**Kick-off: driverless roller-deck carrier for air cargo containers**

Single cargo terminals ask us for a driverless vehicle that carries one container on a powered roller deck between truck docks, build-up stations and stores. Each order is built for one terminal; plan for 25 vehicles a year.

**Load and docking**
- One AKH container, 1,600 kg gross. Its base is 1,562 x 1,534 mm. The wall rises straight for 52 mm, then leans out to 2,438 mm across the 1,562 mm side.
- Fixed conveyors stand 508 mm high and carry it with the 1,562 mm side across the line. Transfer at 0.25 m/s or more.
- Containers arrive up to 75 mm off line.
- A container that runs on must be held against 15 kN.

**Travel**
- At least 1.2 m/s laden. It must also move sideways and turn on the spot.
- Floors slope up to 2% and have dips of 10 mm. Loaded dollies knock against the flanks.
- If power fails it stops within 2 m.
- Six hours' work between charges.

**Size and mass**
- At most 3,900 x 2,000 mm and 2,000 kg empty.

**People**
- Staff walk all round it. It must see a person on any side, and stop even when one stop channel has failed.
- Crews step on the deck: allow a foot of 1,000 N.

**Upkeep**
- The terminal's own fitters look after it, with a hoist and a lift table but no pit.

We are a steel fabrication and machining shop. Our press brake cannot fold a line of 1,600 mm, and our router table ends at 2,500 mm.

## Design

### What the numbers ask
I reckon with 1,800 kg empty, so 3,400 kg laden. Rolling at 2% takes 3,400 x 9.81 x 0.02 = 667 N, and a 2% slope the same again. The hardest moment for the deck is transfer: as the container's centre passes the end roller, that roller may carry all 15.7 kN. A run-on container at 0.29 m/s brings 67 J; 15 kN then means about 9 mm of give, shared by container and stop.

### Load across the vehicle, wheels at its ends
A deck along the whole length, loading over the ends, would suit the conveyors too. But a steered drive with its springs reaches 507 mm above the floor, and under a 508 mm conveying plane the rollers' undersides lie at 378 mm. So the container crosses the middle, and the drives and cabinets fill two end bays.

Two fixed driven wheels can't move sideways. Four steered ones double the drives. I take two steered, driven wheels on the centreline, 2,380 mm apart, and four twin-wheel castors.

### Keeping grip on a bad floor
The castors are unsprung, so the deck keeps its height. Each drive hangs on a swing arm. Two 50 N/mm springs, compressed 31 mm, act at 697 mm from its axle and the wheel at 467 mm: 3,100 x 697/467 = 4.6 kN on the wheel. It moves 12 mm each way.

A plate on upright guides would jam under the drive's tilting moment. The arm's axle lies along the vehicle instead, in two pillow blocks 240 mm apart. At a peak drive force of 1,840 N they see 2.6 kN from tilt and 3.6 kN from twist, 4.4 kN together. The springs add up to 1.2 kN, and the drive force also pushes along the axle; each block is rated 19.5 kN. When the vehicle moves sideways, that force shifts 1.3 kN of wheel load. The two arms face opposite ways, so one wheel gains what the other loses.

### Wheel and steering
A 4.8 Nm servo motor and a 26:1 hub reducer give 115 Nm, or 920 N a wheel. Two wheels give 1,840 N against 1,334 N for rolling and slope. In a 10 mm dip under both wheels the springs still press with 2.4 kN each, which grips 1.9 kN at a friction of 0.4. At 115 rpm the 250 mm tyre runs 1.5 m/s.

At full bump a tyre carries 7.3 kN from the springs and about 1.2 kN of its own unit's weight. Turning it on the spot on a dry floor, where friction may reach 0.6, takes about 0.6 x 8,500 N x 0.0225 m = 115 Nm. The steering servo gives 1.27 x 40 x 4.8 x 0.85 = 207 Nm through a 20-tooth pinion on a 96-tooth slewing ring. It turns 120° each way, with hard stops at 132°.

Slip rings for power, encoders and brake would be one more wearing part. Six cables laced into a ribbon lie coiled round the steering axis instead, with room for 160° each way.

### Rollers that pull one at a time
Motorised rollers were the alternative. But a container leaving or arriving may rest on one roller, so each of the seven would need the full torque. With 5% rolling resistance and 0.3 m/s² that is about 1,265 N x 0.065 m = 82 Nm. One 150 Nm gearmotor with 12B chains from roller to roller puts it wherever the load is.

The rollers are 130 x 4 mm tube. The whole container on one gives 15,700 x 1,580/8 = 3.1 kNm and 64 MPa. The container bends the 35 mm shaft with 7,850 N x 49 mm, or 91 MPa; at the driven end the chains' pull comes on top. Their sum and the fatigue at the discs' welds must be worked out before release. Guides 1,600 mm apart flare to 1,750 mm.

### A stop the load can't push down
The stop stands between the end roller and the side cover. Folding inward it would hit the roller, and outward the cover. It therefore swings along that slot, and the container pushes along its pivot, not round it. The finger is 25 mm S355. At the top edge of the cheek that backs it the blow gives 15 kN x 59 mm on a 60 x 25 section, 142 MPa. A heel pad takes the tilt, so the pin doesn't. Lowered, its highest point is 30 mm below the roller tops. A self-locking 500 N actuator works it.

### The welded chassis
At 25 a year, laser-cut plates that slot together and are welded beat any cast or pressed frame. Two 15 mm S355 webs run lengthwise and two roller frames cross them. With the container on the end roller, the near web takes 15.7 x 1,288/1,035 = 19.5 kN, or 9.8 kN an end. The castor stands up to 525 mm beyond the frame, and 130 mm of web is left under the slot: 122 MPa from the container alone, and 162 MPa with 13 kN on one castor, of S355's 355.

Struts lead a dolly's knock from the side rails into the webs. I design their lugs for 5 kN.

### Processes that suit the shop
- **Body:** sawn aluminium profiles with laser-cut panels held in beads, so a damaged panel is a flat blank. The corner panels are folded.
- **Side covers:** too long for the brake, so a bonded angle stiffens their top edge.
- **Webs:** too long for the router, so their edges are dressed by hand.
- **Hubs and spindles:** turned.
- **Fork plates and cheeks:** laser-cut, with each piece's seats milled in one set-up so that gears and bearings line up.

Bearings, reducers, slewing rings, castors, battery, drives and sensors are bought.

### Stopping for people
Three laser scanners cover the four sides. They work with the stop buttons, hatch switches and end contact edges through two channels. Each channel drops its own relay, and either one takes the torque off and closes the brakes. The brakes give 8 x 26/0.125 = 1,664 N a wheel. On a 2% descent that leaves (3,328 - 667)/3,400 = 0.78 m/s², about 1.5 m from full speed.

### Building and upkeep
The chassis is welded and painted. Castors, cabinets, battery and deck follow, then the wheel units from above, and the body last. A hatch opens to 60° and still leans over its wheel unit, so for that job it comes off first, with its hinges. The unit then lifts out through the opening once the bridge bars and pillow blocks are unscrewed and its cables unplugged. For the battery, four hoist points lift the vehicle onto stands, and the lift table takes the tray down. A duct runs along each web: the right one takes the 48 V power to the front drives, the left one the fieldbus.

### Check against the brief
- **Payload 1,600 kg: missed at the castors.** They are rated 9.8 kN. Evenly loaded they carry 5.4 kN, but during transfer a near one sees 10.1 kN. If the chassis rocks on an uneven floor, one castor takes half of what all four carry: 11 kN, or 13 kN with both drives in a dip. Stronger castors are the first change to make.
- **Transfer:** met, 508 mm and 0.29 m/s.
- **Off-line arrival:** met in width, 94 mm. The guide tops, at 560 mm, end exactly where the container's wall starts to lean. That leaves no height to spare for any sag, so the guides must be made lower; whether a sagging container still rubs on them is to be tested.
- **Run-on load of 15 kN:** met for the finger by calculation: struck at its very top, it sees 202 MPa of 345. The side beam's bending and twist must be worked out before the whole stop is tested.
- **Speed, sideways travel, turning on the spot:** met, 1.5 m/s.
- **Slopes and dips:** grip met by calculation; castor load missed, as above. The bumpers clear a level floor by 20 mm. A dip under two castors takes 12 mm of that and a slope's foot 10 mm; where both meet, the end bumper touches, and so do the side rails' ends, so all of them must sit higher.
- **Flank knocks:** a strut lug takes 5 kN at 173 MPa, of S235's 235. Between struts the rail will bend, so this stays open: the terminal has yet to name its dollies' mass and speed, which set the struts' spacing.
- **Stop within 2 m:** not shown. With both drives in a dip the wheels, with their units' weight on them too, slip at 2.9 kN, which takes 1.7 m; the brakes' closing time must be added, and full speed cut if that passes 2 m. Then to be tested.
- **Six hours:** to be tested. 14.4 kWh, four fifths used, at about 1.6 kW gives 7 h.
- **Size:** met, 3,496 x 1,817 mm. The radio stands 14 mm proud of the right flank at the front corner, where docks and dollies can strike it; it must move inward.
- **Mass:** the planning figure is 1,600 kg, but the pieces add up to about 1,800 kg. Both are under 2,000 kg; to be weighed.
- **Sight on all sides, two stop channels:** provided; to be tested.
- **Foot of 1,000 N:** the edge tread's bearer sinks 0.6 mm. A walk plate sinks about 4 mm at mid-span, which narrows the tread's gap to the roller from 4.7 to about 2 mm. A foot off centre also twists the plate, which has to be calculated first; then to be tested.
- **Upkeep without a pit:** met; a wheel unit, about 450 mm long, lifts out through a 700 mm opening.

design.py (build123d, millimetres) builds the pieces and their assembly, and ends with product, the parts list, where each made piece names the folder of its shop programs. Its other words: bodies: what moves as one, the first standing still; joins: how the copies of a body hold; joints: a tree, each at 0 in the pose drawn; stops: copies that meet at the end of a range; loops: pins that close a linkage; couples: gears, screws, belts and cables; rolls: how it runs on the floor; springs: their two ends; cables: drawn only; order: each copy with the way it comes from, and how far; show: about six seconds of the product at work; along: threaded on before the wire is fixed; carries: the load of its use; yearly: how many are made in a year; spec: the ratings, loads, sizes and flows of such a product; drives: what moves each axis; tools: tool points with their payload; tolerances: datums, sizes and fits that matter, by piece. Part 1 of 5:

FILE: design.py
"""Driverless roller-deck carrier for air cargo containers. x runs across it, y along it (front at -y), z up."""

import math
from collections import defaultdict

from build123d import *


# ---------------------------------------------------------------- body
SIDE, END = 900, 1700  # half width, half length
TOP, SKIRT = 560, 160  # top of the end bays, lower edge of the body
BAY = 920  # the end bays begin here
PROFILE, SLOT, LIP, SLOT_DEEP, CORE = 40, 8.2, 4.5, 11.5, 6.8  # profile 40 x 40, slot 8
HALF = PROFILE / 2
CAP = 4
END_POST_X, SIDE_POST_Y, STRINGER_X = 680, 1520, 645
POST_H = TOP - SKIRT - 2 * PROFILE
STRINGER_L = END - BAY - 2 * PROFILE
BAY_MID = (END + BAY) / 2
BEAD, BEAD_ROOT, BEAD_RIB, PANEL_T, PANEL_Z, PANEL_PLAY = 20, 11, 4, 3, 13.4, 0.2  # bead's face, its groove's floor, its ribs; the panel's back from the profile's axis
END_OPENING = 2 * END_POST_X - PROFILE
INNER_POST_Y = BAY + HALF + BEAD_RIB + 2
SIDE_OPENING = SIDE_POST_Y - INNER_POST_Y - PROFILE
DECK_OPENING = SIDE - PROFILE - STRINGER_X - HALF
DECK_X = STRINGER_X + HALF + DECK_OPENING / 2
HATCH_GAP = 3
HATCH_W, HATCH_L = 2 * (STRINGER_X - HALF - HATCH_GAP), STRINGER_L - 2 * HATCH_GAP
HINGE_XS, HINGE_W, HINGE_T, HINGE_RISE = (-480, 0, 480), 48, 5, 6
HINGE_Y, HINGE_REACH = BAY + PROFILE + HATCH_GAP / 2, HALF + HATCH_GAP / 2
KNOB_PITCH = 50
RIB_XS, RIB_T, RIB_LOW = (-500, -250, 0, 250, 500), 12, 505  # ribs under the hatch's panel, which is stepped on
RIB_SCREW_Y = HATCH_L / 2 - HALF
INTERLOCK_TOP, INTERLOCK_SCREW_ZS, INTERLOCK_FOOT, TAG_X, TAG_T = 506, (460, 485), 3, 540, 6  # the hatch's safety switch and its tag
INTERLOCK_Y = BAY_MID + RIB_SCREW_Y

# ---------------------------------------------------------------- the hatch's gas spring
STAY_L = 385  # length extended, between the eyes' middles
STAY_STROKE = 150  # stroke
STAY_ROD = 8  # rod diameter
STAY_TUBE = 18  # tube diameter
STAY_BODY = 192  # tube length
STAY_PIN = 8.1  # hole in the eye
STAY_EYE = 16  # eye's outer diameter
STAY_T = 10  # eye's thickness
STAY_END = 20  # eye's middle to its shoulder
STAY_TOP, STAY_FOOT, STAY_SHOULDER, STAY_SPACER = Vector(1110, 515), Vector(1270, 335), 16, 5  # its eyes, as (y, z), on shoulder screws
STAY_X, STAY_LUG_D = RIB_XS[-1] - RIB_T / 2, 30

# ---------------------------------------------------------------- corners, side covers and controls
CHAMFER, CORNER_T, CORNER_FLANGE, CORNER_SCREW_ZS = 70, 3, 36, (310, 460)
WINDOW, WINDOW_Z = 44, 190
RADIO_Z, RADIO_PITCH, AERIAL_OUT, GROMMET_Z, GROMMET_HOLE = 304, 88, 12, 190, 44
RADIO_SPOTS = [(x, s * RADIO_PITCH / 2) for x in (-19, 19) for s in (-1, 1)]
COVER_T, COVER_TOP, COVER_LOW, COVER_SCREW_YS, COVER_SCREW_Z, COVER_LIP = 4, 490, 203, (-520, 0, 520), 365, 15
BUTTON_HOLE, POST_HOLE = 22.5, 12.5
STOP_BUTTON_Y, LAMP_Y, SIGNAL_X, SIGNAL_Y = 1560, 1450, 810, 1615
KEY_YS, BUTTON_YS, CONTROL_X = (1310, 1240), (1380, 1090), 775

# ---------------------------------------------------------------- bumper
RAIL_W, RAIL_H, RAIL_Z, RAIL_CAP = 20, 80, 60, 3  # profile 20 x 80, slot 5
RAIL_SLOT, RAIL_LIP, RAIL_DEEP, RAIL_CORE = 5.2, 1.8, 6.3, 4.2
RAIL_SLOTS = (-30, -10, 10, 30)
RAIL_END = SIDE - RAIL_CAP
GAP_FROM, GAP_TO = 305, 510
EDGE_L, EDGE_XS, EDGE_LEAD_X, EDGE_LEAD_HOLE = 1770, (-780, -290, 260, 680), -630, 10
EDGE_FIXED_X, EDGE_HOLE, EDGE_SLOT_L = EDGE_XS[1], 5.5, 10  # one round hole places the contact edge; its other screws stand in slots
FRONT_HOLE_XS, FRONT_HOLE = [192 * (k - 4.5) for k in range(10)], 8  # the row under the contact edge
BRACKET_T, BRACKET_R, BRACKET_YS, BRACKET_X = 5, 8, (1495, 1540), 575
TIE_T, TIE_YS, TIE_ARM_XS, TIE_ARM_W = 12, (1550, 1600), (FRONT_HOLE_XS[4], FRONT_HOLE_XS[6]), 30  # the tie that backs the long front rail
STRUT_YS, STRUT_LUG_W, STRUT_LUG_T = (-250, 350, 950), 50, 15  # struts behind the side rails

WEB_X, WEB_T, WEB_LOW, WEB_WAIST, WEB_END = 510, 15, 125, 340, 1650
WEB_OUT, WEB_TOP = WEB_X + WEB_T, TOP - PROFILE
WEB_BAY = BAY + 5
TOE_Z, TOE_FROM, TOE_TO = 25, 1500, 1605
FRAME_Y, FRAME_T, FRAME_LOW, FRAME_TOP, HALVING_Z, WELD_PLAY = 808, 15, 170, 500, 255, 0.2
FRAME_OUT = FRAME_Y + FRAME_T
FRAME_END_T, FRAME_END_Y, FRAME_END_LOW = 10, 815, 330
FRAME_X = SIDE - FRAME_END_T
BEAM_X, BEAM_W, BEAM_H, BEAM_WALL, BEAM_R, BEAM_LOW = 861, 40, 100, 5, 7.5, 210
BRIDGE_W, BRIDGE_H, BRIDGE_Z, BRIDGE_SCREW_XS, SEAT_L = 60, 40, 455, (420, 475), 110
LUG_T, HANGER_YS, DOCK_Z = 10, (-750, 0, 750), 130
HANGER_X, TAB_X = SIDE - PROFILE - LUG_T, 560
BUMPER_HANGER_YS = {"right": HANGER_YS[:1], "left": HANGER_YS[::2]}  # beside the middle one; the right flank's only scanner looks under the rear hanger
CASTOR_X, CASTOR_Y, CASTOR_H, CASTOR_D, TRAIL = 700, 1290, 205, 160, 50  # in the scan plane the wheels sweep 122 round their swivel, inboard of the scanners
CASTOR_TYRE, CASTOR_TRACK = 40, 56  # twin wheels roll round each other where one wide wheel would scrub
CASTOR_BOLTS = [(x, y) for x in (-70, 70) for y in (-52.5, 52.5)]
PAD_T, PAD_W, PAD_END, GUSSET_DY = 20, 200, 800, 85
DUCT, DUCT_WALL, DUCT_Z, DUCT_L, DUCT_SCREW_YS, DUCT_EXIT_Y, DUCT_EXIT = 60, 2, 305, 1560, (-600, 0, 600), 420, 25
DUCT_X = WEB_OUT + DUCT / 2
WAY_X, WAY_LOW, WAY_Y, WAY_Z, WAY_D = 570, 310, 1550, 420, 50  # cable ways through gussets, frames and webs
LIFT_W, LIFT_THREAD, LIFT_DEEP, LIFT_PLUG = 35, 16, 30, 16  # posts in the deck's corners, for M16 swivel hoist rings of 1.5 t
TRAY_T, TRAY_L, TRAY_SCREW_YS, BATTERY_W, BATTERY_H = 5, 900, (-390, -130, 130, 390), 1000, 220
BATTERY_BOLTS = [(x, y) for x in (-440, 440) for y in (-390, 390)]
FEED_X, FEED_Z = 438, 250  # battery cables
CHARGER_YS, CHARGER_Z = (1480, 1530), 95

# ---------------------------------------------------------------- roller deck
DECK = 508  # conveying height of air cargo equipment
ROLLERS, ROLLER_D, ROLLER_WALL, ROLLER_L = 7, 130, 4, 1580
ROLLER_Z = DECK - ROLLER_D / 2
PITCH, CHAIN_ROLLER, CHAIN_INSIDE, CHAIN_PIN, CHAIN_PIN_L, CHAIN_H, CHAIN_PLATE = 19.05, 12.07, 11.68, 5.72, 22.7, 16.13, 1.9  # ISO 606 12B-1
TEETH, TOOTH_W, SPROCKET_OD, SPROCKET_HUB = 15, 11.1, 99.8, 65
SPROCKET_R = PITCH / 2 / math.sin(math.pi / TEETH)
DECK_LINKS, DRIVE_LINKS, CHAIN_SLACK = 42, 38, 0.375  # the rollers stand so much closer than a taut chain, which then sags 3% of its span
ROLLER_PITCH, DRIVE_SPAN, DRIVE_ANGLE = (DECK_LINKS - TEETH) / 2 * PITCH - CHAIN_SLACK, (DRIVE_LINKS - TEETH) / 2 * PITCH, 240
ROLLER_XS = [(k - ROLLERS // 2) * ROLLER_PITCH for k in range(ROLLERS)]
WALK_XS = [x + ROLLER_PITCH / 2 for x in ROLLER_XS[:-1]]
EYE_XS = [WALK_XS[k] for k in (0, 2, 3, 5)]
DRIVE_X, DRIVE_Z = ROLLER_XS[-1] + DRIVE_SPAN * math.cos(math.radians(DRIVE_ANGLE)), ROLLER_Z + DRIVE_SPAN * math.sin(math.radians(DRIVE_ANGLE))
DRIVE_BOLTS = [(x, y) for x in (-45, 45) for y in (-45, 45)]
UNIT_BOLT, UNIT_FLANGE, UNIT_RING_FROM, UNIT_RING_TO, UNIT_GRUB = 65, 15, 1.5, 44.4, 39  # two-bolt flange unit, size 207
SHAFT_D, IDLE_END_Y, DRIVEN_END_Y, DISC_SPIGOT, DISC_FLANGE = 35, 870, 912, 12, 3
ROW_YS = (878, 904)
SPRING_PIN_D, SPRING_PIN_L, SPRING_PIN_WALL, SPRING_PIN_CHAMFER, SPRING_PIN_SLOT = 10, 60, 2, 2.2, 1.2  # ISO 8752; the drive's peak asks a quarter of its 70 kN
PIN_Y = sum(ROW_YS) / 2
TREAD_W, TREAD_T, TREAD_TOP, TREAD_SCREW_Y = 164, 3, 498, 260  # 5 mm from the rollers, so that they draw no finger in
WALK_W, WALK_H, WALK_T, WALK_TOP, WALK_SCREW_Y, EYE_Y = 100, 40, 4, TREAD_TOP - TREAD_T, 785, 420
EDGE_TREAD_X, EDGE_TREAD_T, TREAD_POST_D, TREAD_POST_YS = ROLLER_XS[-1] + 55, 4, 16, (-720, -440, 440, 720)  # the same gap outside the end rollers
EDGE_TREAD_Z, EDGE_TREAD_OUT = COVER_TOP - EDGE_TREAD_T, SIDE - COVER_T - COVER_LIP - 1
STEP_LOAD, BEARER_T, BEARER_X, BEARER_END = 1000, 12, 837, 765  # N of a foot on the edge tread, and the steel bar under it
BEARER_Z = EDGE_TREAD_Z - BEARER_T
GUIDE_Y, GUIDE_T, FLARE_Y, FLARE_ANGLE = 800, 8, 875, 15
FLARE_X = round(FRAME_X - (FLARE_Y - GUIDE_Y) / math.tan(math.radians(FLARE_ANGLE)))
GUIDE_TOP = TOP - GUIDE_T
GUARD_T, GUARD_L, GUARD_LOW, GUARD_SCREW_ZS, GUARD_FOOT_XS, GUARD_FOOT_Z = 2, 886, 360, (435, 470), (95, 795), 377
DRIVER_HOLE, FOOT_SCREW_HOLE = 18, 11.5  # a straight driver's ways to the bearings' screws and the guards' feet
CASE_XS, CASE_LOW, CASE_DEEP, CASE_POSTS, MOUTH_T = (598, 830), 184, 70, ((615, 340), (790, 215)), 3  # the drive chain's case
GUIDE_SCREW_XS, GUIDE_SCREW_Z, EAR_W = (-570, -190, 190, 570), 526, 60

# ---------------------------------------------------------------- load stops
STOP_LOAD = 15000  # N: a full container that runs on at full conveying speed
FINGER_W, FINGER_T, FINGER_TOP, PIVOT_Z, PIVOT_D, PIVOT_BUSH = 60, 25, 558, 440, 20, 25
FINGER_HUB, BUSH_FLANGE_D, HEEL, HEEL_W, HEEL_PAD_D, HEEL_PAD_STEM = 76, 70, 75, 44, 30, 16
INNER_CHEEK_T, OUTER_CHEEK_T, STOP_PLAY, STOP_RIB_Y, STOP_LOBE_Y = 8, 15, 1, -110, 108
STOP_GAP, STOP_X = BEAM_W - INNER_CHEEK_T, BEAM_X + INNER_CHEEK_T / 2
CRANK, CRANK_PIN, ACTUATOR_L = 49.5, 10, 210  # the crank pin lies CRANK beside and below the pivot
ANCHOR_Y, ANCHOR_Z = CRANK + ACTUATOR_L, PIVOT_Z - CRANK

# ---------------------------------------------------------------- steered wheel units
UNIT_Y, WHEEL_D, WHEEL_W, BAND_BORE, BAND_T = 1190, 250, 90, 200, 5
HUB_D, HUB_LIP, SHIM_T = BAND_BORE + 0.1, 3, 0.5
AXLE_Z = WHEEL_D / 2
PLATE_T, CHEEK_R, CHEEK_OUT, SPOT_FACE, FORK_Z = 20, 87, 70, 0.5, 260
CHEEK_X, FORK_TOP = CHEEK_OUT + SPOT_FACE - PLATE_T, FORK_Z + PLATE_T
BEARING_D, BEARING_OD, BEARING_W, BEARING_Z, SEAL_D, SEAL_W = 110, 150, 25, 8, 120, 12  # taper roller bearing 32922
HUB_WEB, HUB_SHOULDER, HUB_PILOT, HUB_PCD, KNOCK_OUT_PCD = 3, 142, 40, 62, 126  # the bearing's cage needs 5 of room to the web
FLANGE_D, FLANGE_T, FLANGE_PCD = 165, 15, 145
FLANGE_OUT = CHEEK_OUT + FLANGE_T
MOTOR, MOTOR_L, MOTOR_PCD, BRAKE_PCD, BRAKE_L = 110, 165, 130, 90, 43
CHEEK_SCREW_YS, CHEEK_DOWEL_YS, COUNTERBORE_D, COUNTERBORE = (-75, -35, 35, 75), (-55, 55), 18, 13
DOWEL_SLIP, DOWEL_POSITION = 0.03, 0.025  # the cheeks are reamed so much over their dowels; the position zone of each dowel hole
MODULE, RING_TEETH, PINION_TEETH, BACKLASH = 3, 96, 20, 0.2
PINION_Y = MODULE * (RING_TEETH + PINION_TEETH) / 2
PINION_W, PINION_BORE, PINION_LIFT, PINION_KEY, PINION_KEY_TOP = 30, 20, 3, 6, 12.8
RING_H, RACE_D, RING_HUB_D, INNER_PCD, OUTER_PCD, RING_BORE = 50, 225, 276, 190, 256, 150
RING_SEAT, RING_PLAY = 2.5, 0.06  # each ring stands in a milled recess, H7
GEARBOX_PILOT, GEARBOX_PCD = 60, 100
SWITCH_ANGLE, PIN_ANGLE, CAM_D, CAM_H = 50, 40, 30, 25
SPRUNG_Z = FORK_TOP + RING_H - 2 * RING_SEAT
SPRUNG_TOP = SPRUNG_Z + PLATE_T
PILLOW_H, PILLOW_L, PILLOW_W, PILLOW_FOOT, PILLOW_BOLTS, PILLOW_RING, PILLOW_GRUB = 42.9, 165, 48, 17, 121, (-16, 22), 17  # pillow block unit, size 206
PILLOW_SLOT_L, PILLOW_SLOT_W, PILLOW_WASHER_T = 21, 17, 2.5  # its bolt slots, and the washers ISO 7089 M14 that span them
SWING, SWING_DY, SWING_D, SWING_BAR = 1.5, 120, 30, 35  # the sprung plate swings so many degrees each way, which is 12 mm at the wheel
SWING_X, SWING_Z = PILLOW_H - WEB_X, SPRUNG_Z + PLATE_T / 2
POST_DX, POST_DY, GUIDE_D, SHOULDER_D, POST_HOLE_D = 230, 180, 25, 40, 28
POST_TRAVEL = round((POST_DX + SHOULDER_D / 2 - SWING_X) * math.tan(math.radians(SWING)), 1)
POST_SPOTS = [(POST_DX, y) for y in (-POST_DY, POST_DY)]
POST_L = BRIDGE_Z - SPRUNG_Z + POST_TRAVEL
SPRING_WIRE, SPRING_OD, SPRING_COILS, SPRING_FREE = 8.5, 62, 7, 141  # 50 N/mm each: 4.6 kN and 220 N/mm at the wheel
SPRING_L = BRIDGE_Z - SPRUNG_TOP
TRACTION_RATIO, STEER_RATIO, STEER_RANGE = 26, 40, 120
STEER_CARRIER_Z, STEER_MOTOR_Z, STEER_ROTOR_Z = -45, -95, -115  # from the gearbox's flange
STEER_ROTOR_D, STEER_ROTOR_L, STEER_AIR_GAP, STEER_INPUT_D = 30, 50, 0.4, 14
FORK_SLOT, FORK_SLOT_END, FORK_FLOOR, CLAMP_X, CLAMP_T, CLAMP_POCKET = 38, 135, 3, 62, 15, 44
LEAD_Z = FORK_FLOOR + 6  # the cables' height in the slot
# On each side of the fork: a cable's size, its y in the slot, its place in the cabinet's entry, and its height from the ribbon's middle
FORK_LEADS = ((12, -10, (0, 6.5), 6.5), (7, 3, (10.5, 11), 17), (5, 13, (-9.5, 12), 24))

# ---------------------------------------------------------------- the wheel cables' coil round each steering axis
RIBBON_H, RIBBON_WAY, RIBBON_POCKET, RIBBON_CLAMP_H, POCKET_WALL = 53, 14, 26, 60, 5  # six cables, laced edge to edge into an upright ribbon
DRUM_R, DRUM_NECK_R, DRUM_BORE, DRUM_FOOT, DRUM_WINDOW, DRUM_CURL, DRUM_RINGS = 85, 72, 134, 22, 100, 40, 3
DRUM_Z, DRUM_CONE_Z, DRUM_RIBBON_Z, DRUM_SCREW_Y, DRUM_RING_PCD = FORK_TOP - RING_SEAT, 352, 428, 59, 152
DRUM_TOP, DRUM_RING_T = DRUM_RIBBON_Z - RIBBON_CLAMP_H / 2, RIBBON_CLAMP_H / DRUM_RINGS
COIL_IN, COIL_OUT, COIL_START, COIL_END = DRUM_R + RIBBON_WAY / 2, 195, -72, 540  # radii and angles of the ribbon's middle, from the holder to the drum
LOOP_T, LOOP_R, LOOP_GAP, LOOP_WALL_H, LOOP_WALL_START, LOOP_WALL_ANGLE = 2, 225, 3, 65, -60, 320
LOOP_Z, LOOP_WALL_R = BRIDGE_Z - CASE_DEEP, COIL_OUT + RIBBON_WAY / 2
LOOP_STANDOFF_X, HOLDER_W, HOLDER_NOSE, HOLDER_SCREWS, HOLDER_PILOT = 116, 44, 35, ((18, -14.5), (18, 14.5)), 3.3

# ---------------------------------------------------------------- electrics
CABINET_W, CABINET_BACK, CABINET_FRONT, CABINET_TOP, CABINET_T, LID_T = 996, 1470, 1590, 480, 3, 2
LID_W, LID_GAP, LID_SEAL_T, LID_SEAL_W, SILL_TOP, SILL_SCREW_XS, SILL_SCREW_Z = 1008, 3, 5, 15, 153, (-450, -160, 160, 450), 142
CABINET_SCREWS, LID_SCREW_XS, LID_SCREW_Y = [(x, z) for x in (-488, 488) for z in (190, 400)], (-400, 0, 400), 1490
FLOOR_WAY_X, FLOOR_WAY_D, LUG_Z, DEVICE_Z, SOCKET_H = 125, 16, 4, 270, 8
# name: width, height, depth, x on a cabinet's wall as seen from outside, sockets in a row, rows
DEVICES = {"Servo drive": (220, 150, 70, 0, 8, 2), "Navigation computer": (170, 130, 70, -205, 7, 1), "Safety controller": (100, 110, 90, -350, 5, 4),
           "Circuit protector": (50, 100, 70, -435, 2, 3), "IO module": (140, 100, 70, 220, 7, 3), "Roller drive": (130, 110, 50, 210, 5, 2), "Converter": (150, 100, 60, 375, 2, 1),
           "Fuse box": (160, 80, 60, -200, 8, 1), "Isolator": (50, 70, 70, -313, 2, 1), "Main contactor": (60, 80, 90, -376, 3, 1)}
ISOLATOR_KNOB, CLINCH = 38, {4: (5.4, 7.9, 2), 5: (6.4, 8.7, 2), 6: (8.7, 11, 4)}  # a clinch nut's hole, body and height
SOCKET_PITCH = 20
CONTROL_DEVICES = ("Servo drive", "Navigation computer", "Safety controller", "Circuit protector", "IO module")
POWER_DEVICES = ("Servo drive", "Roller drive", "Converter", "Fuse box", "Isolator", "Main contactor")
BOARD_W, BOARD_H, BOARD_T, BOARD_X, STANDOFF = 110, 80, 1.6, 380, 10
BOARD_TERMINALS = {"torque A": (-33, 31), "channel A": (-13, 31), "channel B": (13, 31), "torque B": (33, 31), "supply": (-38, -31), "stops": (5, -31), "contactor": (30, -31)}
FUSE_PEGS, FUSE_PEG_D = ((-16, -31), (-36, -9)), 2.7
BOARD_HOLES = [(x, y) for x in (-50, 50) for y in (-35, 35)]
SCANNER_X, SCANNER_Y, SCANNER_TOP, ARM_W, ARM_T, ARM_SCREW_ZS, SCANNER_PITCH = 825, 1620, 260, 60, 8, (300, 330), 60
CAMERA_Y, CAMERA_T, CAMERA_PITCH = 1627, 3, 50

# ---------------------------------------------------------------- the load: AKH container
ULD_BASE, ULD_W, ULD_L, ULD_H, ULD_KNEE, ULD_SILL, ULD_X = 1562, 1534, 2438, 1143, 522, 52, 15
ULD_HEADER, ULD_PATCHES = 86, ((-650, 995, 80, 112), (675, 695, 76, 92))  # riveted plates on the front wall: x, z, width, height

X, Y, Z = Vector(1, 0, 0), Vector(0, 1, 0), Vector(0, 0, 1)
BASE = (Align.CENTER, Align.CENTER, Align.MIN)
COARSE = {3: 0.5, 4: 0.7, 5: 0.8, 6: 1, 8: 1.25, 10: 1.5, 12: 1.75, 14: 2, 16: 2}
TAP_DRILL = {3: 2.5, 4: 3.3, 5: 4.2, 6: 5, 8: 6.8, 10: 8.5, 12: 10.2, 14: 12, 16: 14}
POINT = 0.3  # length of a drill's point, in diameters
EDGE_BREAK = 0.3  # on all cut edges that a hand meets; where neither router nor tumbler breaks them, it is done by hand before coating
TIGHT = 0.03  # a hole is reamed so much under size for a pressed m6 pin


# ================================================================ features
def ring_of(pcd, count, start=0):
    return [(pcd / 2 * math.cos(a), pcd / 2 * math.sin(a)) for a in (math.radians(start + 360 * k / count) for k in range(count))]


def beside_pinion(angle):
    return [(s * PINION_Y * math.sin(math.radians(angle)), PINION_Y * math.cos(math.radians(angle))) for s in (-1, 1)]


def drilled(start, along, d, through, **more):
    return {"at": tuple(start), "along": tuple(along), "d": d, "depth": round(through + POINT * d + 1, 1), **more}


def tapped(start, along, size, length, fine=None, **more):
    """A thread of that length, with three pitches of drilled hole under it."""
    pitch = fine or COARSE[size]
    d = size - fine if fine else TAP_DRILL[size]
    return {"at": tuple(start), "along": tuple(along), "d": d, "depth": round(length + 3 * pitch + POINT * d, 1), "tap": size, "tap_depth": length, "pitch": pitch, **more}


def clear_holes(spots, thick, d, **more):
    return [drilled((x, y, thick), -Z, d, thick, **more) for x, y in spots]


def tapped_holes(spots, thick, size, fine=None):
    return [tapped((x, y, thick), -Z, size, thick + 2 * (fine or COARSE[size]), fine) for x, y in spots]


def reamed_holes(spots, thick, d, under=0):
    return [drilled((x, y, thick), -Z, d - 0.2 if d < 13 else d - 0.5, thick + 2, ream=d - under, countersink=d + 1) for x, y in spots]


def turned(*half):
    """A solid of revolution about Z from its half section, as (radius, z)."""
    return Solid.revolve(Face(Wire.make_polygon([(r, 0, z) for r, z in half])), 360, Axis.Z)


def cut_holes(holes):
    tools = []
    for h in holes:
        r, depth = h.get("ream", h["d"]) / 2, h["depth"]
        mouth, sink = h.get("tap", 2 * r) / 2, h.get("countersink", 0) / 2
        half = [(0, 0), (sink, 0), (mouth, sink - mouth)] if sink else [(0, 0), (mouth, 0)]
        if "tap" in h:
            half += [(mouth, h["tap_depth"]), (r, h["tap_depth"])]
        tools.append(Plane(h["at"], z_dir=h["along"]) * turned(*half, (r, depth - 2 * POINT * r), (0, depth)))
    if tools:
        add(tools, mode=Mode.SUBTRACT)


def mirrored(half):
    """A closed outline from its right half."""
    return [*half, *[(-x, y) for x, y in reversed(half)]]


def plate(outline, thick, holes=(), radius=0, rounds=(), windows=()):
    """A flat piece on z = 0. rounds: (x, y, d) and windows: (x, y, w, h) are cut with the outline; holes are drilled."""
    with BuildPart() as part:
        with BuildSketch() as flat:
            add(Face(Wire.make_polygon(outline if sum(a[0] * b[1] - a[1] * b[0] for a, b in zip(outline, [*outline[1:], outline[0]])) > 0 else outline[::-1])))
            if radius:
                fillet(flat.vertices(), radius)
            for x, y, d in rounds:
                with Locations((x, y)):
                    Circle(d / 2, mode=Mode.SUBTRACT)
            for x, y, w, h in windows:
                with Locations((x, y)):
                    RectangleRounded(w, h, min(20, 0.45 * min(w, h)), mode=Mode.SUBTRACT)
        extrude(amount=thick)
        cut_holes(holes)
    return part.part


def oblong(x0, x1, y0, y1):
    return [(x0, y0), (x1, y0), (x1, y1), (x0, y1)]


def folded(path, width, thick, radius, holes=(), windows=()):
    """Bent sheet. path: one face's sharp-cornered line in XY, with the metal on its left; the width is centred on z = 0."""
    line = [Vector(*p) for p in path]
    left = [Z.cross((b - a).normalized()) for a, b in zip(line, line[1:])]
    other = [p + (m + n) * (thick / (1 + m.dot(n))) for p, m, n in zip(line, [left[0], *left], [*left, left[-1]])]
    with BuildPart() as part:
        with BuildSketch() as section:
            add(Face(Wire.make_polygon([*line, *other[::-1]])))
            for k in range(1, len(line) - 1):
                outer, inner = (line[k], other[k]) if left[k - 1].cross(left[k]).Z > 0 else (other[k], line[k])
                fillet(section.vertices().sort_by_distance(outer)[0], radius + thick)
                fillet(section.vertices().sort_by_distance(inner)[0], radius)
        extrude(amount=width / 2, both=True)
        for centre, normal, size, corner in windows:
            with BuildSketch(Plane(centre, x_dir=Z, z_dir=normal)):
                Circle(size / 2) if corner is None else RectangleRounded(*size, corner)
            extrude(amount=thick + 1, both=True, mode=Mode.SUBTRACT)
        cut_holes(holes)
    return part.part


def sawn(section, length, holes=()):
    """A length of section along X, centred."""
    with BuildPart() as part:
        extrude(Plane.YZ * section, amount=length / 2, both=True)
        cut_holes(holes)
    return part.part


def box_section(w, h, wall, radius):
    with BuildSketch() as section:
        RectangleRounded(w, h, radius)
        RectangleRounded(w - 2 * wall, h - 2 * wall, radius - wall, mode=Mode.SUBTRACT)
    return section.sketch


def lathe_piece(half, holes=()):
    with BuildPart() as part:
        add(turned(*half))
        cut_holes(holes)
    return part.part


def block(x0, x1, y0, y1, z0, z1, mode=Mode.ADD):
    add(Solid.make_box(x1 - x0, y1 - y0, z1 - z0, Plane((x0, y0, z0))), mode=mode)


def barrel(d, z0, z1, spots=((0, 0),), mode=Mode.ADD):
    add([Solid.make_cylinder(d / 2, z1 - z0, Plane((x, y, z0))) for x, y in spots], mode=mode)


def stub(d, length, start, along, mode=Mode.ADD):
    add(Solid.make_cylinder(d / 2, length, Plane(start, z_dir=along)), mode=mode)


def gear_outline(teeth, turn=0):
    """Involute teeth of 20 degrees, one of them on +x, with rounded roots."""
    pitch = MODULE * teeth / 2
    base, tip, root = pitch * math.cos(math.radians(20)), pitch + MODULE, pitch - 1.25 * MODULE
    involute = lambda r: math.tan(a := math.acos(min(base / r, 1))) - a
    half = lambda r: (math.pi * MODULE / 2 - BACKLASH) / (2 * pitch) + involute(pitch) - involute(r)
    foot = root + 0.35 * MODULE
    flank = [(root, half(foot) + 0.25 * MODULE / root), (foot, half(foot)), *[(r, half(r)) for r in (pitch - MODULE / 2, pitch, pitch + MODULE / 2, tip)]]
    edges = []
    for k in range(teeth):
        spot = lambda r, a: Vector(r, 0).rotate(Axis.Z, turn + 360 * k / teeth + math.degrees(a))
        rise, fall = [spot(r, -a) for r, a in flank], [spot(r, a) for r, a in flank[::-1]]
        edges += [Edge.make_spline(rise), Edge.make_line(rise[-1], fall[0]), Edge.make_spline(fall), Edge.make_line(fall[-1], spot(root, 2 * math.pi / teeth - flank[0][1]))]
    return Face(Wire(edges))


# ================================================================ chassis
BOTH = (-1, 1)
WEB_HOLES = [
    *[tapped((y, WEB_LOW, WEB_T / 2), Y, 8, 15) for y in TRAY_SCREW_YS],
    *clear_holes([(-y, CHARGER_Z) for y in CHARGER_YS], WEB_T, 9),
    *tapped_holes([(y, DUCT_Z) for y in DUCT_SCREW_YS], WEB_T, 5),
    *tapped_holes([(s * UNIT_Y + t * SWING_DY, SWING_Z + u * PILLOW_BOLTS / 2) for s in BOTH for t in BOTH for u in BOTH], WEB_T, 14),
    *tapped_holes([(s * INTERLOCK_Y, z) for s in BOTH for z in INTERLOCK_SCREW_ZS], WEB_T, 4),
    *tapped_holes([(s * y, RAIL_Z) for s in BOTH for y in BRACKET_YS] + [(s * SCANNER_Y, z) for s in BOTH for z in ARM_SCREW_ZS], WEB_T, 8),
    *[tapped((s * (BAY + HALF), WEB_TOP, WEB_T / 2), -Y, 8, 26) for s in BOTH],
    *[tapped((WEB_BAY, z, WEB_T / 2), X, 6, 13) for z in GUARD_SCREW_ZS]]
UNIT_SCREW_XS = [x + s * UNIT_BOLT for x in ROLLER_XS for s in BOTH]
FRAME_HOLES = [
    *tapped_holes([(x, ROLLER_Z) for x in UNIT_SCREW_XS[1:-1]], FRAME_T, 14),
    *tapped_holes([(x, GUIDE_SCREW_Z) for x in GUIDE_SCREW_XS], FRAME_T, 8)]
DRIVE_FRAME_HOLES = FRAME_HOLES + tapped_holes([*CASE_POSTS, *[(s * x, GUARD_FOOT_Z) for s in BOTH for x in GUARD_FOOT_XS]], FRAME_T, 6)
# The lifting posts' seams run over each frame's two outermost bearing threads, so these are drilled and tapped from outside after welding
IDLE_SEAM_HOLES, DRIVE_SEAM_HOLES = [[tapped((s * UNIT_SCREW_XS[-1], ROLLER_Z, outside), inward, 14, FRAME_T + 2 * COARSE[14]) for s in BOTH] for outside, inward in ((FRAME_T, -Z), (0, Z))]
BRIDGE_HOLES = [drilled((x, 0, BRIDGE_H / 2), -Z, 14, BRIDGE_H) for x in (POST_DX, *[s * x for s in BOTH for x in BRIDGE_SCREW_XS])]
BRIDGE_HOLES += [drilled((s * LOOP_STANDOFF_X, 0, BRIDGE_H / 2), -Z, 6.6, BRIDGE_H) for s in BOTH]
SEAT_MIDDLE = Vector(WEB_X - SEAT_L / 2, 0, BRIDGE_Z - BRIDGE_H / 2)
SEAT_HOLES = [*[tapped((x - SEAT_MIDDLE.X, 0, BRIDGE_H / 2), -Z, 12, 24) for x in BRIDGE_SCREW_XS],
              drilled(Vector(ROLLER_XS[-2] - UNIT_BOLT, BRIDGE_W / 2, ROLLER_Z) - SEAT_MIDDLE, -Y, DRIVER_HOLE, BRIDGE_W)]
PAD_HOLES = tapped_holes(CASTOR_BOLTS, PAD_T, 12)
CLEAT_HOLES = tapped_holes([(0, WALK_SCREW_Y - FRAME_Y)], LUG_T, 8)
TAB_HOLES = clear_holes([(TAB_X, 0)], LUG_T, 6.6)
CABINET_LUG_HOLES = tapped_holes([(0, z) for x, z in CABINET_SCREWS if x > 0], LUG_T, 8)
COVER_LUG_HOLES = tapped_holes([(0, COVER_SCREW_Z)], OUTER_CHEEK_T, 6)
STAY_LUG_L, TREAD_POST_L = WEB_X - STAY_X, BEARER_Z - BEAM_LOW - BEAM_H
STAY_LUG_HOLES = [tapped((STAY_LUG_L / 2, 0, 0), -X, 6, STAY_LUG_L + 2)]
TREAD_POST_HOLES = [tapped((TREAD_POST_L / 2, 0, 0), -X, 6, 12)]
LIFT_Y, LIFT_L = FRAME_Y - LIFT_W / 2, FRAME_TOP - BEAM_LOW - BEAM_H
LIFT_HOLES = [tapped((LIFT_L / 2, 0, 0), -X, LIFT_THREAD, LIFT_DEEP)]
TIE_HOLES = [tapped((x, -END, TIE_T / 2), Y, 5, 18) for x in TIE_ARM_XS]
HANGER_ZS = [RAIL_Z + RAIL_SLOTS[k] for k in (1, 3)]
RAIL_HANGER_HOLES = clear_holes([(0, SKIRT + HALF)], LUG_T, 6.6)
HANGER_HOLES = RAIL_HANGER_HOLES + clear_holes([(0, z) for z in HANGER_ZS], LUG_T, 5.5)
MIDDLE_HANGER_HOLES = RAIL_HANGER_HOLES + tapped_holes([(0, z) for z in HANGER_ZS], LUG_T, 5) + tapped_holes([(0, DOCK_Z)], LUG_T, 18, 1)
STRUT_LUG_HOLES = clear_holes([(0, z) for z in HANGER_ZS], STRUT_LUG_T, 5.5)
INNER_CHEEK_HOLES, OUTER_CHEEK_HOLES = [reamed_holes([(0, PIVOT_Z)], t, PIVOT_D, TIGHT) + reamed_holes([(ANCHOR_Y, ANCHOR_Z)], t, CRANK_PIN, TIGHT) for t in (INNER_CHEEK_T, OUTER_CHEEK_T)]
OUTER_CHEEK_HOLES += COVER_LUG_HOLES


def make_web():
    """One of the two long beams, slotted from above for the roller frames; its toes carry the bumper."""
    near, far = FRAME_Y - WELD_PLAY, FRAME_OUT + WELD_PLAY
    half = [(TOE_FROM - 110, WEB_LOW), (TOE_FROM - 20, TOE_Z), (TOE_TO, TOE_Z), (TOE_TO, SKIRT), (WEB_END, SKIRT), (WEB_END, WEB_TOP), (WEB_BAY, WEB_TOP),
            (WEB_BAY, WEB_WAIST), (far, WEB_WAIST), (far, HALVING_Z), (near, HALVING_Z), (near, WEB_WAIST)]
    return plate(mirrored(half), WEB_T, WEB_HOLES, rounds=[(s * WAY_Y, WAY_Z, WAY_D) for s in BOTH])


def roller_frame(holes, rounds=(), windows=()):
    """A cross beam, slotted from below for the webs and from above for the rollers' shafts; its ears carry the guide."""
    near, far = WEB_X - WELD_PLAY, WEB_OUT + WELD_PLAY
    half = [(near, FRAME_LOW), (near, HALVING_Z), (far, HALVING_Z), (far, FRAME_LOW), (HANGER_X - 5, FRAME_LOW), (HANGER_X - 5, BEAM_LOW - 5), (FRAME_X, BEAM_LOW - 5), (FRAME_X, FRAME_TOP)]
    notch = [(24, FRAME_TOP), (24, ROLLER_Z - 14), (14, ROLLER_Z - 24)]
    ear = [(EAR_W / 2, FRAME_TOP), (EAR_W / 2, GUIDE_TOP)]
    for x in sorted((x for x in (*ROLLER_XS, *GUIDE_SCREW_XS) if x > 0), reverse=True):
        half += [(x + u, z) for u, z in mirrored(ear if x in GUIDE_SCREW_XS else notch)]
    half += notch
    return plate(mirrored(half), FRAME_T, holes, rounds=[*rounds, (FEED_X, FEED_Z, WAY_D), *[(s * DUCT_X, DUCT_Z, WAY_D) for s in BOTH]],
                 windows=[*windows, *[(s * 265, 265, 220, 110) for s in (-1, 0, 1)]])


def make_idle_frame():
    return roller_frame(FRAME_HOLES + IDLE_SEAM_HOLES)


def make_drive_frame():
    """Upright slots let the gearmotor take up the chain's slack."""
    return roller_frame(DRIVE_FRAME_HOLES + DRIVE_SEAM_HOLES, [(DRIVE_X, DRIVE_Z, 56)], [(DRIVE_X + x, DRIVE_Z + y, 11, 21) for x, y in DRIVE_BOLTS])


def make_frame_end():
    return plate([(FRAME_END_Y, FRAME_END_LOW), (BAY, FRAME_END_LOW), (BAY, TOP), (FLARE_Y, TOP), (FLARE_Y, COVER_TOP), (FRAME_END_Y, COVER_TOP)], FRAME_END_T, radius=2)


def make_side_beam():
    return sawn(box_section(BEAM_W, BEAM_H, BEAM_WALL, BEAM_R), 2 * FRAME_Y, SIDE_BEAM_HOLES)


SIDE_BEAM_HOLES = [drilled((400, 0, -BEAM_H / 2), Z, 6, BEAM_WALL)]  # vent


def make_bridge_bar():
    """It ties the webs together, seats a spring and carries the loop tray. Unscrewed, it lifts out with its wheel unit through the hatch."""
    return sawn(Rectangle(BRIDGE_W, BRIDGE_H), 2 * WEB_X - 4, BRIDGE_HOLES)


def make_bridge_seat():
    return sawn(Rectangle(BRIDGE_W, BRIDGE_H), SEAT_L, SEAT_HOLES)


def make_toe_tie():
    """It joins the front toes; its arms back the long bumper rail beside the gap and in the middle."""
    back, front = TIE_YS
    arms = [(x + u, -y) for x in TIE_ARM_XS for u, y in ((-TIE_ARM_W, front), (-TIE_ARM_W / 2, END), (TIE_ARM_W / 2, END), (TIE_ARM_W, front))]
    return plate([(WEB_X, -front), (WEB_X, -back), (-WEB_X, -back), (-WEB_X, -front), *arms], TIE_T, TIE_HOLES)


def make_strut_lug():
    return plate(oblong(-STRUT_LUG_W / 2, STRUT_LUG_W / 2, TOE_Z, WEB_LOW + 50), STRUT_LUG_T, STRUT_LUG_HOLES, radius=3)


def make_tread_post():
    return sawn(Circle(TREAD_POST_D / 2), TREAD_POST_L, TREAD_POST_HOLES)


def make_lifting_post():
    """It stands on the side beam against a roller frame, open to the sky. A set screw keeps its thread clean until a hoist ring goes in."""
    return sawn(Rectangle(LIFT_W, LIFT_W), LIFT_L, LIFT_HOLES)


def make_castor_pad():
    return plate(oblong(WEB_OUT - CASTOR_X, PAD_END - CASTOR_X, -PAD_W / 2, PAD_W / 2), PAD_T, PAD_HOLES)


def make_gusset():
    low = CASTOR_H + PAD_T
    return plate([(WEB_OUT, low), (PAD_END - 10, low), (PAD_END - 10, low + 20), (WEB_OUT + 30, 470), (WEB_OUT, 470)], LUG_T, rounds=[(WAY_X, WAY_LOW, WAY_D)])


def make_cleat():
    return plate(oblong(-35, 35, -42, 0), LUG_T, CLEAT_HOLES)


def make_rail_tab():
    return plate(oblong(WEB_X, TAB_X + 20, -18, 18), LUG_T, TAB_HOLES)


def make_cabinet_lug():
    reach = WEB_X - CABINET_SCREWS[-1][0]
    return plate(oblong(-reach, reach, 160, 430), LUG_T, CABINET_LUG_HOLES)


def make_cover_lug():
    return plate(oblong(-20, 20, BEAM_LOW + 40, COVER_SCREW_Z + 20), OUTER_CHEEK_T, COVER_LUG_HOLES, radius=3)


def make_stay_lug():
    return sawn(Circle(STAY_LUG_D / 2), STAY_LUG_L, STAY_LUG_HOLES)


HANGER = oblong(-25, 25, HANGER_ZS[0] - 15, BEAM_LOW)


def make_hanger():
    return plate(HANGER, LUG_T, HANGER_HOLES)


def make_rail_hanger():
    """It holds the body's lower rail only, and ends above the scan plane."""
    return plate(oblong(-25, 25, SKIRT, BEAM_LOW), LUG_T, RAIL_HANGER_HOLES)


def make_middle_hanger():
    return plate(HANGER, LUG_T, MIDDLE_HANGER_HOLES)


def stop_cheek(low, lobe, thick, holes):
    """The pivot's lobe, a gap for the actuator's motor, and the horn that anchors it."""
    floor, tail = BEAM_LOW + BEAM_H + 11, ANCHOR_Y + 35
    return plate([*lobe, (tail, low), (tail, ANCHOR_Z + 22), (ANCHOR_Y - 16, ANCHOR_Z + 22), (ANCHOR_Y - 6, floor), (STOP_LOBE_Y, floor)], thick, holes, radius=4)


def make_inner_stop_cheek():
    """It stands on the side beam, takes the finger's heel and carries the tread's bearer along its notch."""
    low = BEAM_LOW + BEAM_H
    return stop_cheek(low, [(STOP_LOBE_Y, BEARER_Z), (STOP_RIB_Y, BEARER_Z), (STOP_RIB_Y, low)], INNER_CHEEK_T, INNER_CHEEK_HOLES)


def make_outer_stop_cheek():
    """It takes the container's push, and laps the side beam from flange to flange."""
    low, end = BEAM_LOW + BEAM_R, -ANCHOR_Y - 35
    return stop_cheek(low, [(STOP_LOBE_Y, ANCHOR_Z), (60, BEARER_Z), (STOP_RIB_Y - 2 * LUG_T, BEARER_Z), (end, BEAM_LOW + BEAM_H + 11), (end, low)], OUTER_CHEEK_T, OUTER_CHEEK_HOLES)


def make_stop_rib():
    """It boxes the two cheeks to each other and to the beam."""
    return plate(oblong(-BEAM_W / 2, BEAM_W / 2, BEAM_LOW + BEAM_H, BEARER_Z), LUG_T)


TRAY_SCREWS = [(s * (WEB_X + WEB_T / 2), y) for s in BOTH for y in TRAY_SCREW_YS]


def make_battery_tray():
    """It is screwed under the webs. With the vehicle hoisted onto stands it comes down with the battery on it, past the struts' lugs and their screws' heads."""
    edge, root, reach = WEB_OUT + 10, WEB_OUT - 10, STRUT_LUG_W / 2 + 3
    notches = [spot for y in STRUT_YS if abs(y) < TRAY_L / 2 for spot in ((edge, y - reach), (root, y - reach), (root, y + reach), (edge, y + reach))]
    return plate(mirrored([(edge, -TRAY_L / 2), *notches, (edge, TRAY_L / 2)]), TRAY_T, radius=4, rounds=[*[(x, y, 9) for x, y in TRAY_SCREWS], *[(x, y, 13.5) for x, y in BATTERY_BOLTS]])


DUCT_HOLES = [*[drilled((y, -DUCT / 2, 0), Y, 12, DUCT_WALL) for y in DUCT_SCREW_YS], *[drilled((y, DUCT / 2, 0), -Y, 5.5, DUCT_WALL) for y in DUCT_SCREW_YS],
              *[drilled((s * DUCT_EXIT_Y, 0, DUCT / 2), -Z, DUCT_EXIT, DUCT_WALL) for s in BOTH]]


def make_duct():
    return sawn(box_section(DUCT, DUCT, DUCT_WALL, DUCT_WALL + 1), DUCT_L, DUCT_HOLES)


# ================================================================ roller deck
def make_roller_tube():
    with BuildSketch() as section:
        Circle(ROLLER_D / 2)
        Circle(ROLLER_D / 2 - ROLLER_WALL, mode=Mode.SUBTRACT)
    return sawn(section.sketch, ROLLER_L)


DISC_R, DISC_BORE = ROLLER_D / 2 - ROLLER_WALL - 0.05, SHAFT_D / 2 + 0.025  # the spigot is turned 0.1 under the bore of each batch of tube
DISC = [(DISC_BORE + 0.5, -DISC_SPIGOT), (DISC_R - 1, -DISC_SPIGOT), (DISC_R, 1 - DISC_SPIGOT), (DISC_R, 0), (ROLLER_D / 2 - 2, 0), (ROLLER_D / 2 - 2, DISC_FLANGE),
        (DISC_BORE, DISC_FLANGE), (DISC_BORE, 0.5 - DISC_SPIGOT)]
DISC_HOLES = [drilled((x, y, DISC_FLANGE), -Z, 10, DISC_SPIGOT + DISC_FLANGE) for x, y in ring_of(100, 2)]  # vents for welding
SHAFT_L = IDLE_END_Y + DRIVEN_END_Y
SHAFT_PIN = PIN_Y + IDLE_END_Y - SHAFT_L / 2
SHAFT_HOLES = [drilled((SHAFT_PIN, 0, SHAFT_D / 2), -Z, SPRING_PIN_D, SHAFT_D)]


def make_roller_disc():
    """Spigot and bore are cut in one chucking, so it centres the tube on the shaft; its flange stops on the tube's end."""
    return lathe_piece(DISC, DISC_HOLES)


def make_roller_shaft():
    """Bright bar, h9, right through the roller, so that both bearings and the sprocket share one axis."""
    with BuildPart() as shaft:
        with BuildSketch(Plane.YZ):
            Circle(SHAFT_D / 2)
        extrude(amount=SHAFT_L / 2, both=True)
        chamfer(shaft.edges().filter_by(GeomType.CIRCLE), 0.3)
        cut_holes(SHAFT_HOLES)
    return shaft.part


def make_spring_pin():
    """Its slot lies in the line of the load."""
    with BuildPart() as pin:
        with Locations((0, 0, -SPRING_PIN_L / 2)):
            Cylinder(SPRING_PIN_D / 2, SPRING_PIN_L)
            chamfer(pin.edges().filter_by(GeomType.CIRCLE), SPRING_PIN_CHAMFER, 0.5 * SPRING_PIN_WALL)
            Cylinder(SPRING_PIN_D / 2 - SPRING_PIN_WALL, SPRING_PIN_L, mode=Mode.SUBTRACT)
        with Locations((0, -SPRING_PIN_D / 2, -SPRING_PIN_L / 2)):
            Box(SPRING_PIN_SLOT, SPRING_PIN_D, SPRING_PIN_L, mode=Mode.SUBTRACT)
    return pin.part


def make_bearing_housing():
    """Oval flange unit with its outer ring; it seats on z = 0."""
    with BuildPart() as housing:
        with BuildSketch():
            Circle(45)
            with Locations((-UNIT_BOLT, 0), (UNIT_BOLT, 0)):
                Circle(15.5)
            make_hull()
        extrude(amount=UNIT_FLANGE)
        add(turned((0, UNIT_FLANGE), (43, UNIT_FLANGE), (41, 34), (0, 34)))
        stub(7, 49, (0, 0, 25), Y)  # grease nipple
        add(turned((0, 0), (36, 0), (36, 9), (25.05, 9), (25.05, 29), (36, 29), (36, 34), (0, 34)), mode=Mode.SUBTRACT)
        add(turned((0, 14), (30.05, 14), (30.05, 24), (0, 24)), mode=Mode.SUBTRACT)  # ball track
        barrel(16, 0, UNIT_FLANGE, ring_of(2 * UNIT_BOLT, 2), Mode.SUBTRACT)
    return housing.part

def make_bearing_ring():
    r = SHAFT_D / 2 + 0.01
    with BuildPart() as ring:
        add(turned((r, UNIT_RING_FROM), (25, UNIT_RING_FROM), (25, 14.05), (30, 14.05), (30, 23.95), (25, 23.95), (25, UNIT_RING_TO), (r, UNIT_RING_TO)))
        stub(8, 30, (0, 0, UNIT_GRUB), X, Mode.SUBTRACT)
    return ring.part


def sprocket_rim():
    """ISO 606 teeth, a gap on +x."""
    seat, edges = 0.505 * CHAIN_ROLLER, []
    open_by = math.radians(70 - 45 / TEETH)
    end, tip = Vector(SPROCKET_R - seat * math.cos(open_by), seat * math.sin(open_by)), Vector(SPROCKET_OD / 2, 0).rotate(Axis.Z, 180 / TEETH - 1.8)
    flip = lambda p: Vector(p.X, -p.Y)
    corners = [flip(tip), flip(end), Vector(SPROCKET_R - seat, 0), end, tip, flip(tip).rotate(Axis.Z, 360 / TEETH)]
    for k in range(TEETH):
        a, b, c, d, e, f = [p.rotate(Axis.Z, 360 * k / TEETH) for p in corners]
        edges += [Edge.make_line(a, b), Edge.make_three_point_arc(b, c, d), Edge.make_line(d, e), Edge.make_line(e, f)]
    return Face(Wire(edges))


def sprocket(rows, z0, z1, bore):
    with BuildPart(mode=Mode.PRIVATE) as wheel:
        barrel(SPROCKET_HUB, z0, z1)
        for z in rows:
            extrude(Pos(0, 0, z) * sprocket_rim(), amount=TOOTH_W / 2, both=True)
        barrel(bore, z0, z1, mode=Mode.SUBTRACT)
    return wheel.part


def make_roller_sprocket():
    with BuildPart() as wheel:
        add(sprocket([y - PIN_Y for y in ROW_YS], FRAME_OUT + UNIT_RING_TO - PIN_Y, ROW_YS[1] + TOOTH_W / 2 - PIN_Y, SHAFT_D + 0.02))
        cut_holes([drilled((SPROCKET_HUB / 2, 0, 0), -X, SPRING_PIN_D, SPROCKET_HUB)])
    return wheel.part


def make_drive_sprocket():
    back, face = -29.5, TOOTH_W / 2
    with BuildPart() as wheel:
        add(sprocket([0], back, face, 30))
        block(0, 18.3, -4, 4, back, face, Mode.SUBTRACT)  # keyway
        stub(8, SPROCKET_HUB, (0, 0, -20), X, Mode.SUBTRACT)
    return wheel.part


def chain(links, span):
    """A loop round two sprockets, at the origin and on +x, with a pin on top of the first; its sag is left out"""
    run, pins = (links - TEETH) / 2, []
    for s in range(links):
        back = s >= links / 2
        s -= back * links / 2
        pin = Vector(s / run * span, SPROCKET_R) if s <= run else Vector(span, 0) + Vector(0, SPROCKET_R).rotate(Axis.Z, (run - s) * 360 / TEETH)
        pins.append(Vector(span, 0) - pin if back else pin)
    places = [Location((p + q) / 2, (0, 0, math.degrees(math.atan2(q.Y - p.Y, q.X - p.X)))) for p, q in zip(pins, pins[1:] + pins[:1])]
    centres = [(p.X, p.Y) for p in pins]
    with BuildPart() as loop:
        barrel(CHAIN_ROLLER, -CHAIN_INSIDE / 2, CHAIN_INSIDE / 2, centres)
        for outer in (0, 1):
            with BuildSketch(mode=Mode.PRIVATE) as plates:
                with Locations(*places[outer::2]):
                    SlotCenterToCenter(PITCH, CHAIN_H - 2 * outer)
            for s in BOTH:
                extrude(Pos(0, 0, s * (CHAIN_INSIDE / 2 + outer * CHAIN_PLATE)) * plates.sketch, amount=CHAIN_PLATE, dir=s * Z)
        barrel(CHAIN_PIN, -CHAIN_PIN_L / 2, CHAIN_PIN_L / 2, centres)
    return loop.part


def make_deck_chain():
    return chain(DECK_LINKS, ROLLER_PITCH)


def make_drive_chain():
    return chain(DRIVE_LINKS, DRIVE_SPAN)


def make_deck_gearmotor():
    """Planetary gearbox, servo motor and brake; the flange seats on z = 0."""
    with BuildPart() as case:
        block(-60, 60, -60, 60, -25, 0)
        barrel(115, -130, -25)
        block(-55, 55, -55, 55, -300, -130)
        chamfer(case.edges().filter_by(Axis.Z).filter_by(lambda e: e.length in (25, 170)), 6)
        barrel(100, -350, -300)
        block(-20, 20, 55, 75, -290, -250)  # plug socket
        add(turned((0, 0), (15.05, 0), (15.05, -30), (40, -30), (40, -70), (0, -70)), mode=Mode.SUBTRACT)
        barrel(10, -24, 0, DRIVE_BOLTS, Mode.SUBTRACT)
    return case.part


def make_deck_gearmotor_shaft():
    with BuildPart() as shaft:
        add(turned((0, -69.9), (39.9, -69.9), (39.9, -30.1), (15, -30.1), (15, 79), (14, 80), (0, 80)))
        block(11, 18, -4, 4, 42, 76)  # key
    return shaft.part


def walk_section():
    with BuildSketch() as section:
        Rectangle(WALK_W, WALK_H, align=(Align.CENTER, Align.MIN))
        with Locations((0, WALK_T)):
            Rectangle(WALK_W - 2 * WALK_T, WALK_H, align=(Align.CENTER, Align.MIN), mode=Mode.SUBTRACT)
    return section.sketch


WALK_L = 2 * GUIDE_Y - 4
WALK_HOLES = [h for s in BOTH for h in (drilled((s * WALK_SCREW_Y, 0, 0), Z, 9, WALK_T), tapped((s * TREAD_SCREW_Y, 0, 0), Z, 4, WALK_T + 2))]
EYE_WALK_HOLES = WALK_HOLES + [tapped((EYE_Y, 0, 0), Z, 18, WALK_T + 2, 1)]


def make_walk_plate():
    return sawn(walk_section(), WALK_L, WALK_HOLES)


def make_photocell_walk_plate():
    return sawn(walk_section(), WALK_L, EYE_WALK_HOLES)


def tread(*rounds):
    screws = [(0, s * y, d) for s in BOTH for y, d in ((WALK_SCREW_Y, 9), (TREAD_SCREW_Y, 4.5))]
    return plate(oblong(-TREAD_W / 2, TREAD_W / 2, -WALK_L / 2, WALK_L / 2), TREAD_T, radius=3, rounds=[*screws, *rounds])


def make_tread():
    return tread()


def make_photocell_tread():
    return tread((0, EYE_Y, 19))


def finger_notch(root):
    """The outer edge of an edge tread or its bearer, where the stop's finger swings."""
    back, front = -FINGER_W / 2 - 4, FINGER_TOP - PIVOT_Z + 2
    return [(EDGE_TREAD_OUT, back), (root, back), (root, front), (EDGE_TREAD_OUT, front)]


def make_edge_tread():
    """It closes the nip between an end roller and the side cover, and is notched for the stop's finger and the lifting posts."""
    x, y = BEAM_X - LIFT_W / 2 - 2, FRAME_Y - LIFT_W - 2
    end = [(EDGE_TREAD_OUT, y), (x, y), (x, WALK_L / 2), (EDGE_TREAD_X, WALK_L / 2)]
    outline = [*[(u, -v) for u, v in end[::-1]], *finger_notch(STOP_X - FINGER_T / 2 - 2), *end]
    return plate(outline, EDGE_TREAD_T, radius=2, rounds=[(BEAM_X, y, 7) for y in TREAD_POST_YS])


BEARER_HOLES = clear_holes([(BEAM_X, y) for y in TREAD_POST_YS], BEARER_T, 6.6)


def make_tread_bearer():
    """It lies on the posts and the inner stop cheek, and comes off with the tread. A foot on its longest span, 335, gives 70 MPa and bends it 0.6."""
    bar = oblong(BEARER_X, EDGE_TREAD_OUT, -BEARER_END, BEARER_END)
    return plate([*bar[:2], *finger_notch(STOP_X - STOP_GAP / 2), *bar[2:]], BEARER_T, BEARER_HOLES, radius=4)


GUIDE_MOUTH = (FRAME_X - 1, FLARE_Y)
GUIDE_FACE = dict(path=[(-GUIDE_MOUTH[0], FLARE_Y), (-FLARE_X, GUIDE_Y), (FLARE_X, GUIDE_Y), GUIDE_MOUTH], width=GUIDE_TOP - FRAME_TOP, thick=GUIDE_T, radius=12,
                  holes=[drilled((x, GUIDE_Y, 0), Y, 9, GUIDE_T, countersink=18) for x in GUIDE_SCREW_XS])


def make_guide_face():
    return folded(**GUIDE_FACE)


def make_guide_top():
    """It stiffens the guide and covers the chains."""
    return plate(mirrored([(FLARE_X, GUIDE_Y), GUIDE_MOUTH, (GUIDE_MOUTH[0], BAY - 1)]), GUIDE_T, radius=2)


def make_mouth_plate():
    """The floor of the guide's flare, which would else be open down to the chain."""
    return plate([(FLARE_X + 50, FRAME_OUT + 1), (GUIDE_MOUTH[0], FRAME_OUT + 1), (GUIDE_MOUTH[0], FLARE_Y + 6), (FLARE_X + 50, FRAME_OUT + 6)], MOUTH_T, radius=2)


GUARD_X = GUARD_L / 2 + 2


def guard(s, windows=()):
    """Foot, floor and back of half of the chains' lane. It is drawn as (y, z, x)."""
    screws = [((WEB_BAY, z, s * (WEB_X + WEB_T / 2 - GUARD_X)), X, 6.6, None) for z in GUARD_SCREW_ZS]
    screws += [((FRAME_OUT, GUARD_FOOT_Z, s * (x - GUARD_X)), X, 6.6, None) for x in GUARD_FOOT_XS]
    screws += [((WEB_BAY, GUARD_FOOT_Z, s * (x - GUARD_X)), X, FOOT_SCREW_HOLE, None) for x in GUARD_FOOT_XS]
    screws += [((WEB_BAY, ROLLER_Z, x - s * GUARD_X), X, DRIVER_HOLE, None) for x in UNIT_SCREW_XS if s * x > 0]
    return dict(path=[(FRAME_OUT, GUARD_FOOT_Z + 11), (FRAME_OUT, GUARD_LOW), (WEB_BAY, GUARD_LOW), (WEB_BAY, WEB_TOP - 2)], width=GUARD_L, thick=GUARD_T, radius=GUARD_T, windows=[*screws, *windows])


GUARDS = {"Left chain guard": guard(-1), "Right chain guard": guard(1, [((ROW_YS[0], GUARD_LOW, 724 - GUARD_X), Y, (144, 34), 5)])}


def make_left_chain_guard():
    return folded(**GUARDS["Left chain guard"])


def make_right_chain_guard():
    """The drive chain comes up through its floor."""
    return folded(**GUARDS["Right chain guard"])


CASE_TOP = GUARD_LOW - 2
CASE_WALL = dict(path=[(CASE_XS[0], CASE_TOP), (CASE_XS[0], CASE_LOW), (CASE_XS[1], CASE_LOW), (CASE_XS[1], CASE_TOP)], width=CASE_DEEP - 2, thick=GUARD_T, radius=GUARD_T)


def make_chain_case_wall():
    return folded(**CASE_WALL)


def make_chain_case_face():
    return plate(oblong(*CASE_XS, CASE_LOW, CASE_TOP), GUARD_T, radius=2 * GUARD_T, rounds=[(x, z, 6.6) for x, z in CASE_POSTS])


# ================================================================ load stops
FINGER_HOLES = reamed_holes([(0, 0)], FINGER_T, PIVOT_BUSH) + reamed_holes([(0, -HEEL)], FINGER_T, HEEL_PAD_STEM) + clear_holes([(CRANK, -CRANK)], FINGER_T, CRANK_PIN + 0.1)
STOP_BUSH_FLANGE, STOP_BUSH_L, STOP_BUSH_BORE, STOP_BUSH_OD = (STOP_GAP - STOP_PLAY - FINGER_T) / 2, 12, PIVOT_D + 0.15, PIVOT_BUSH + 0.06
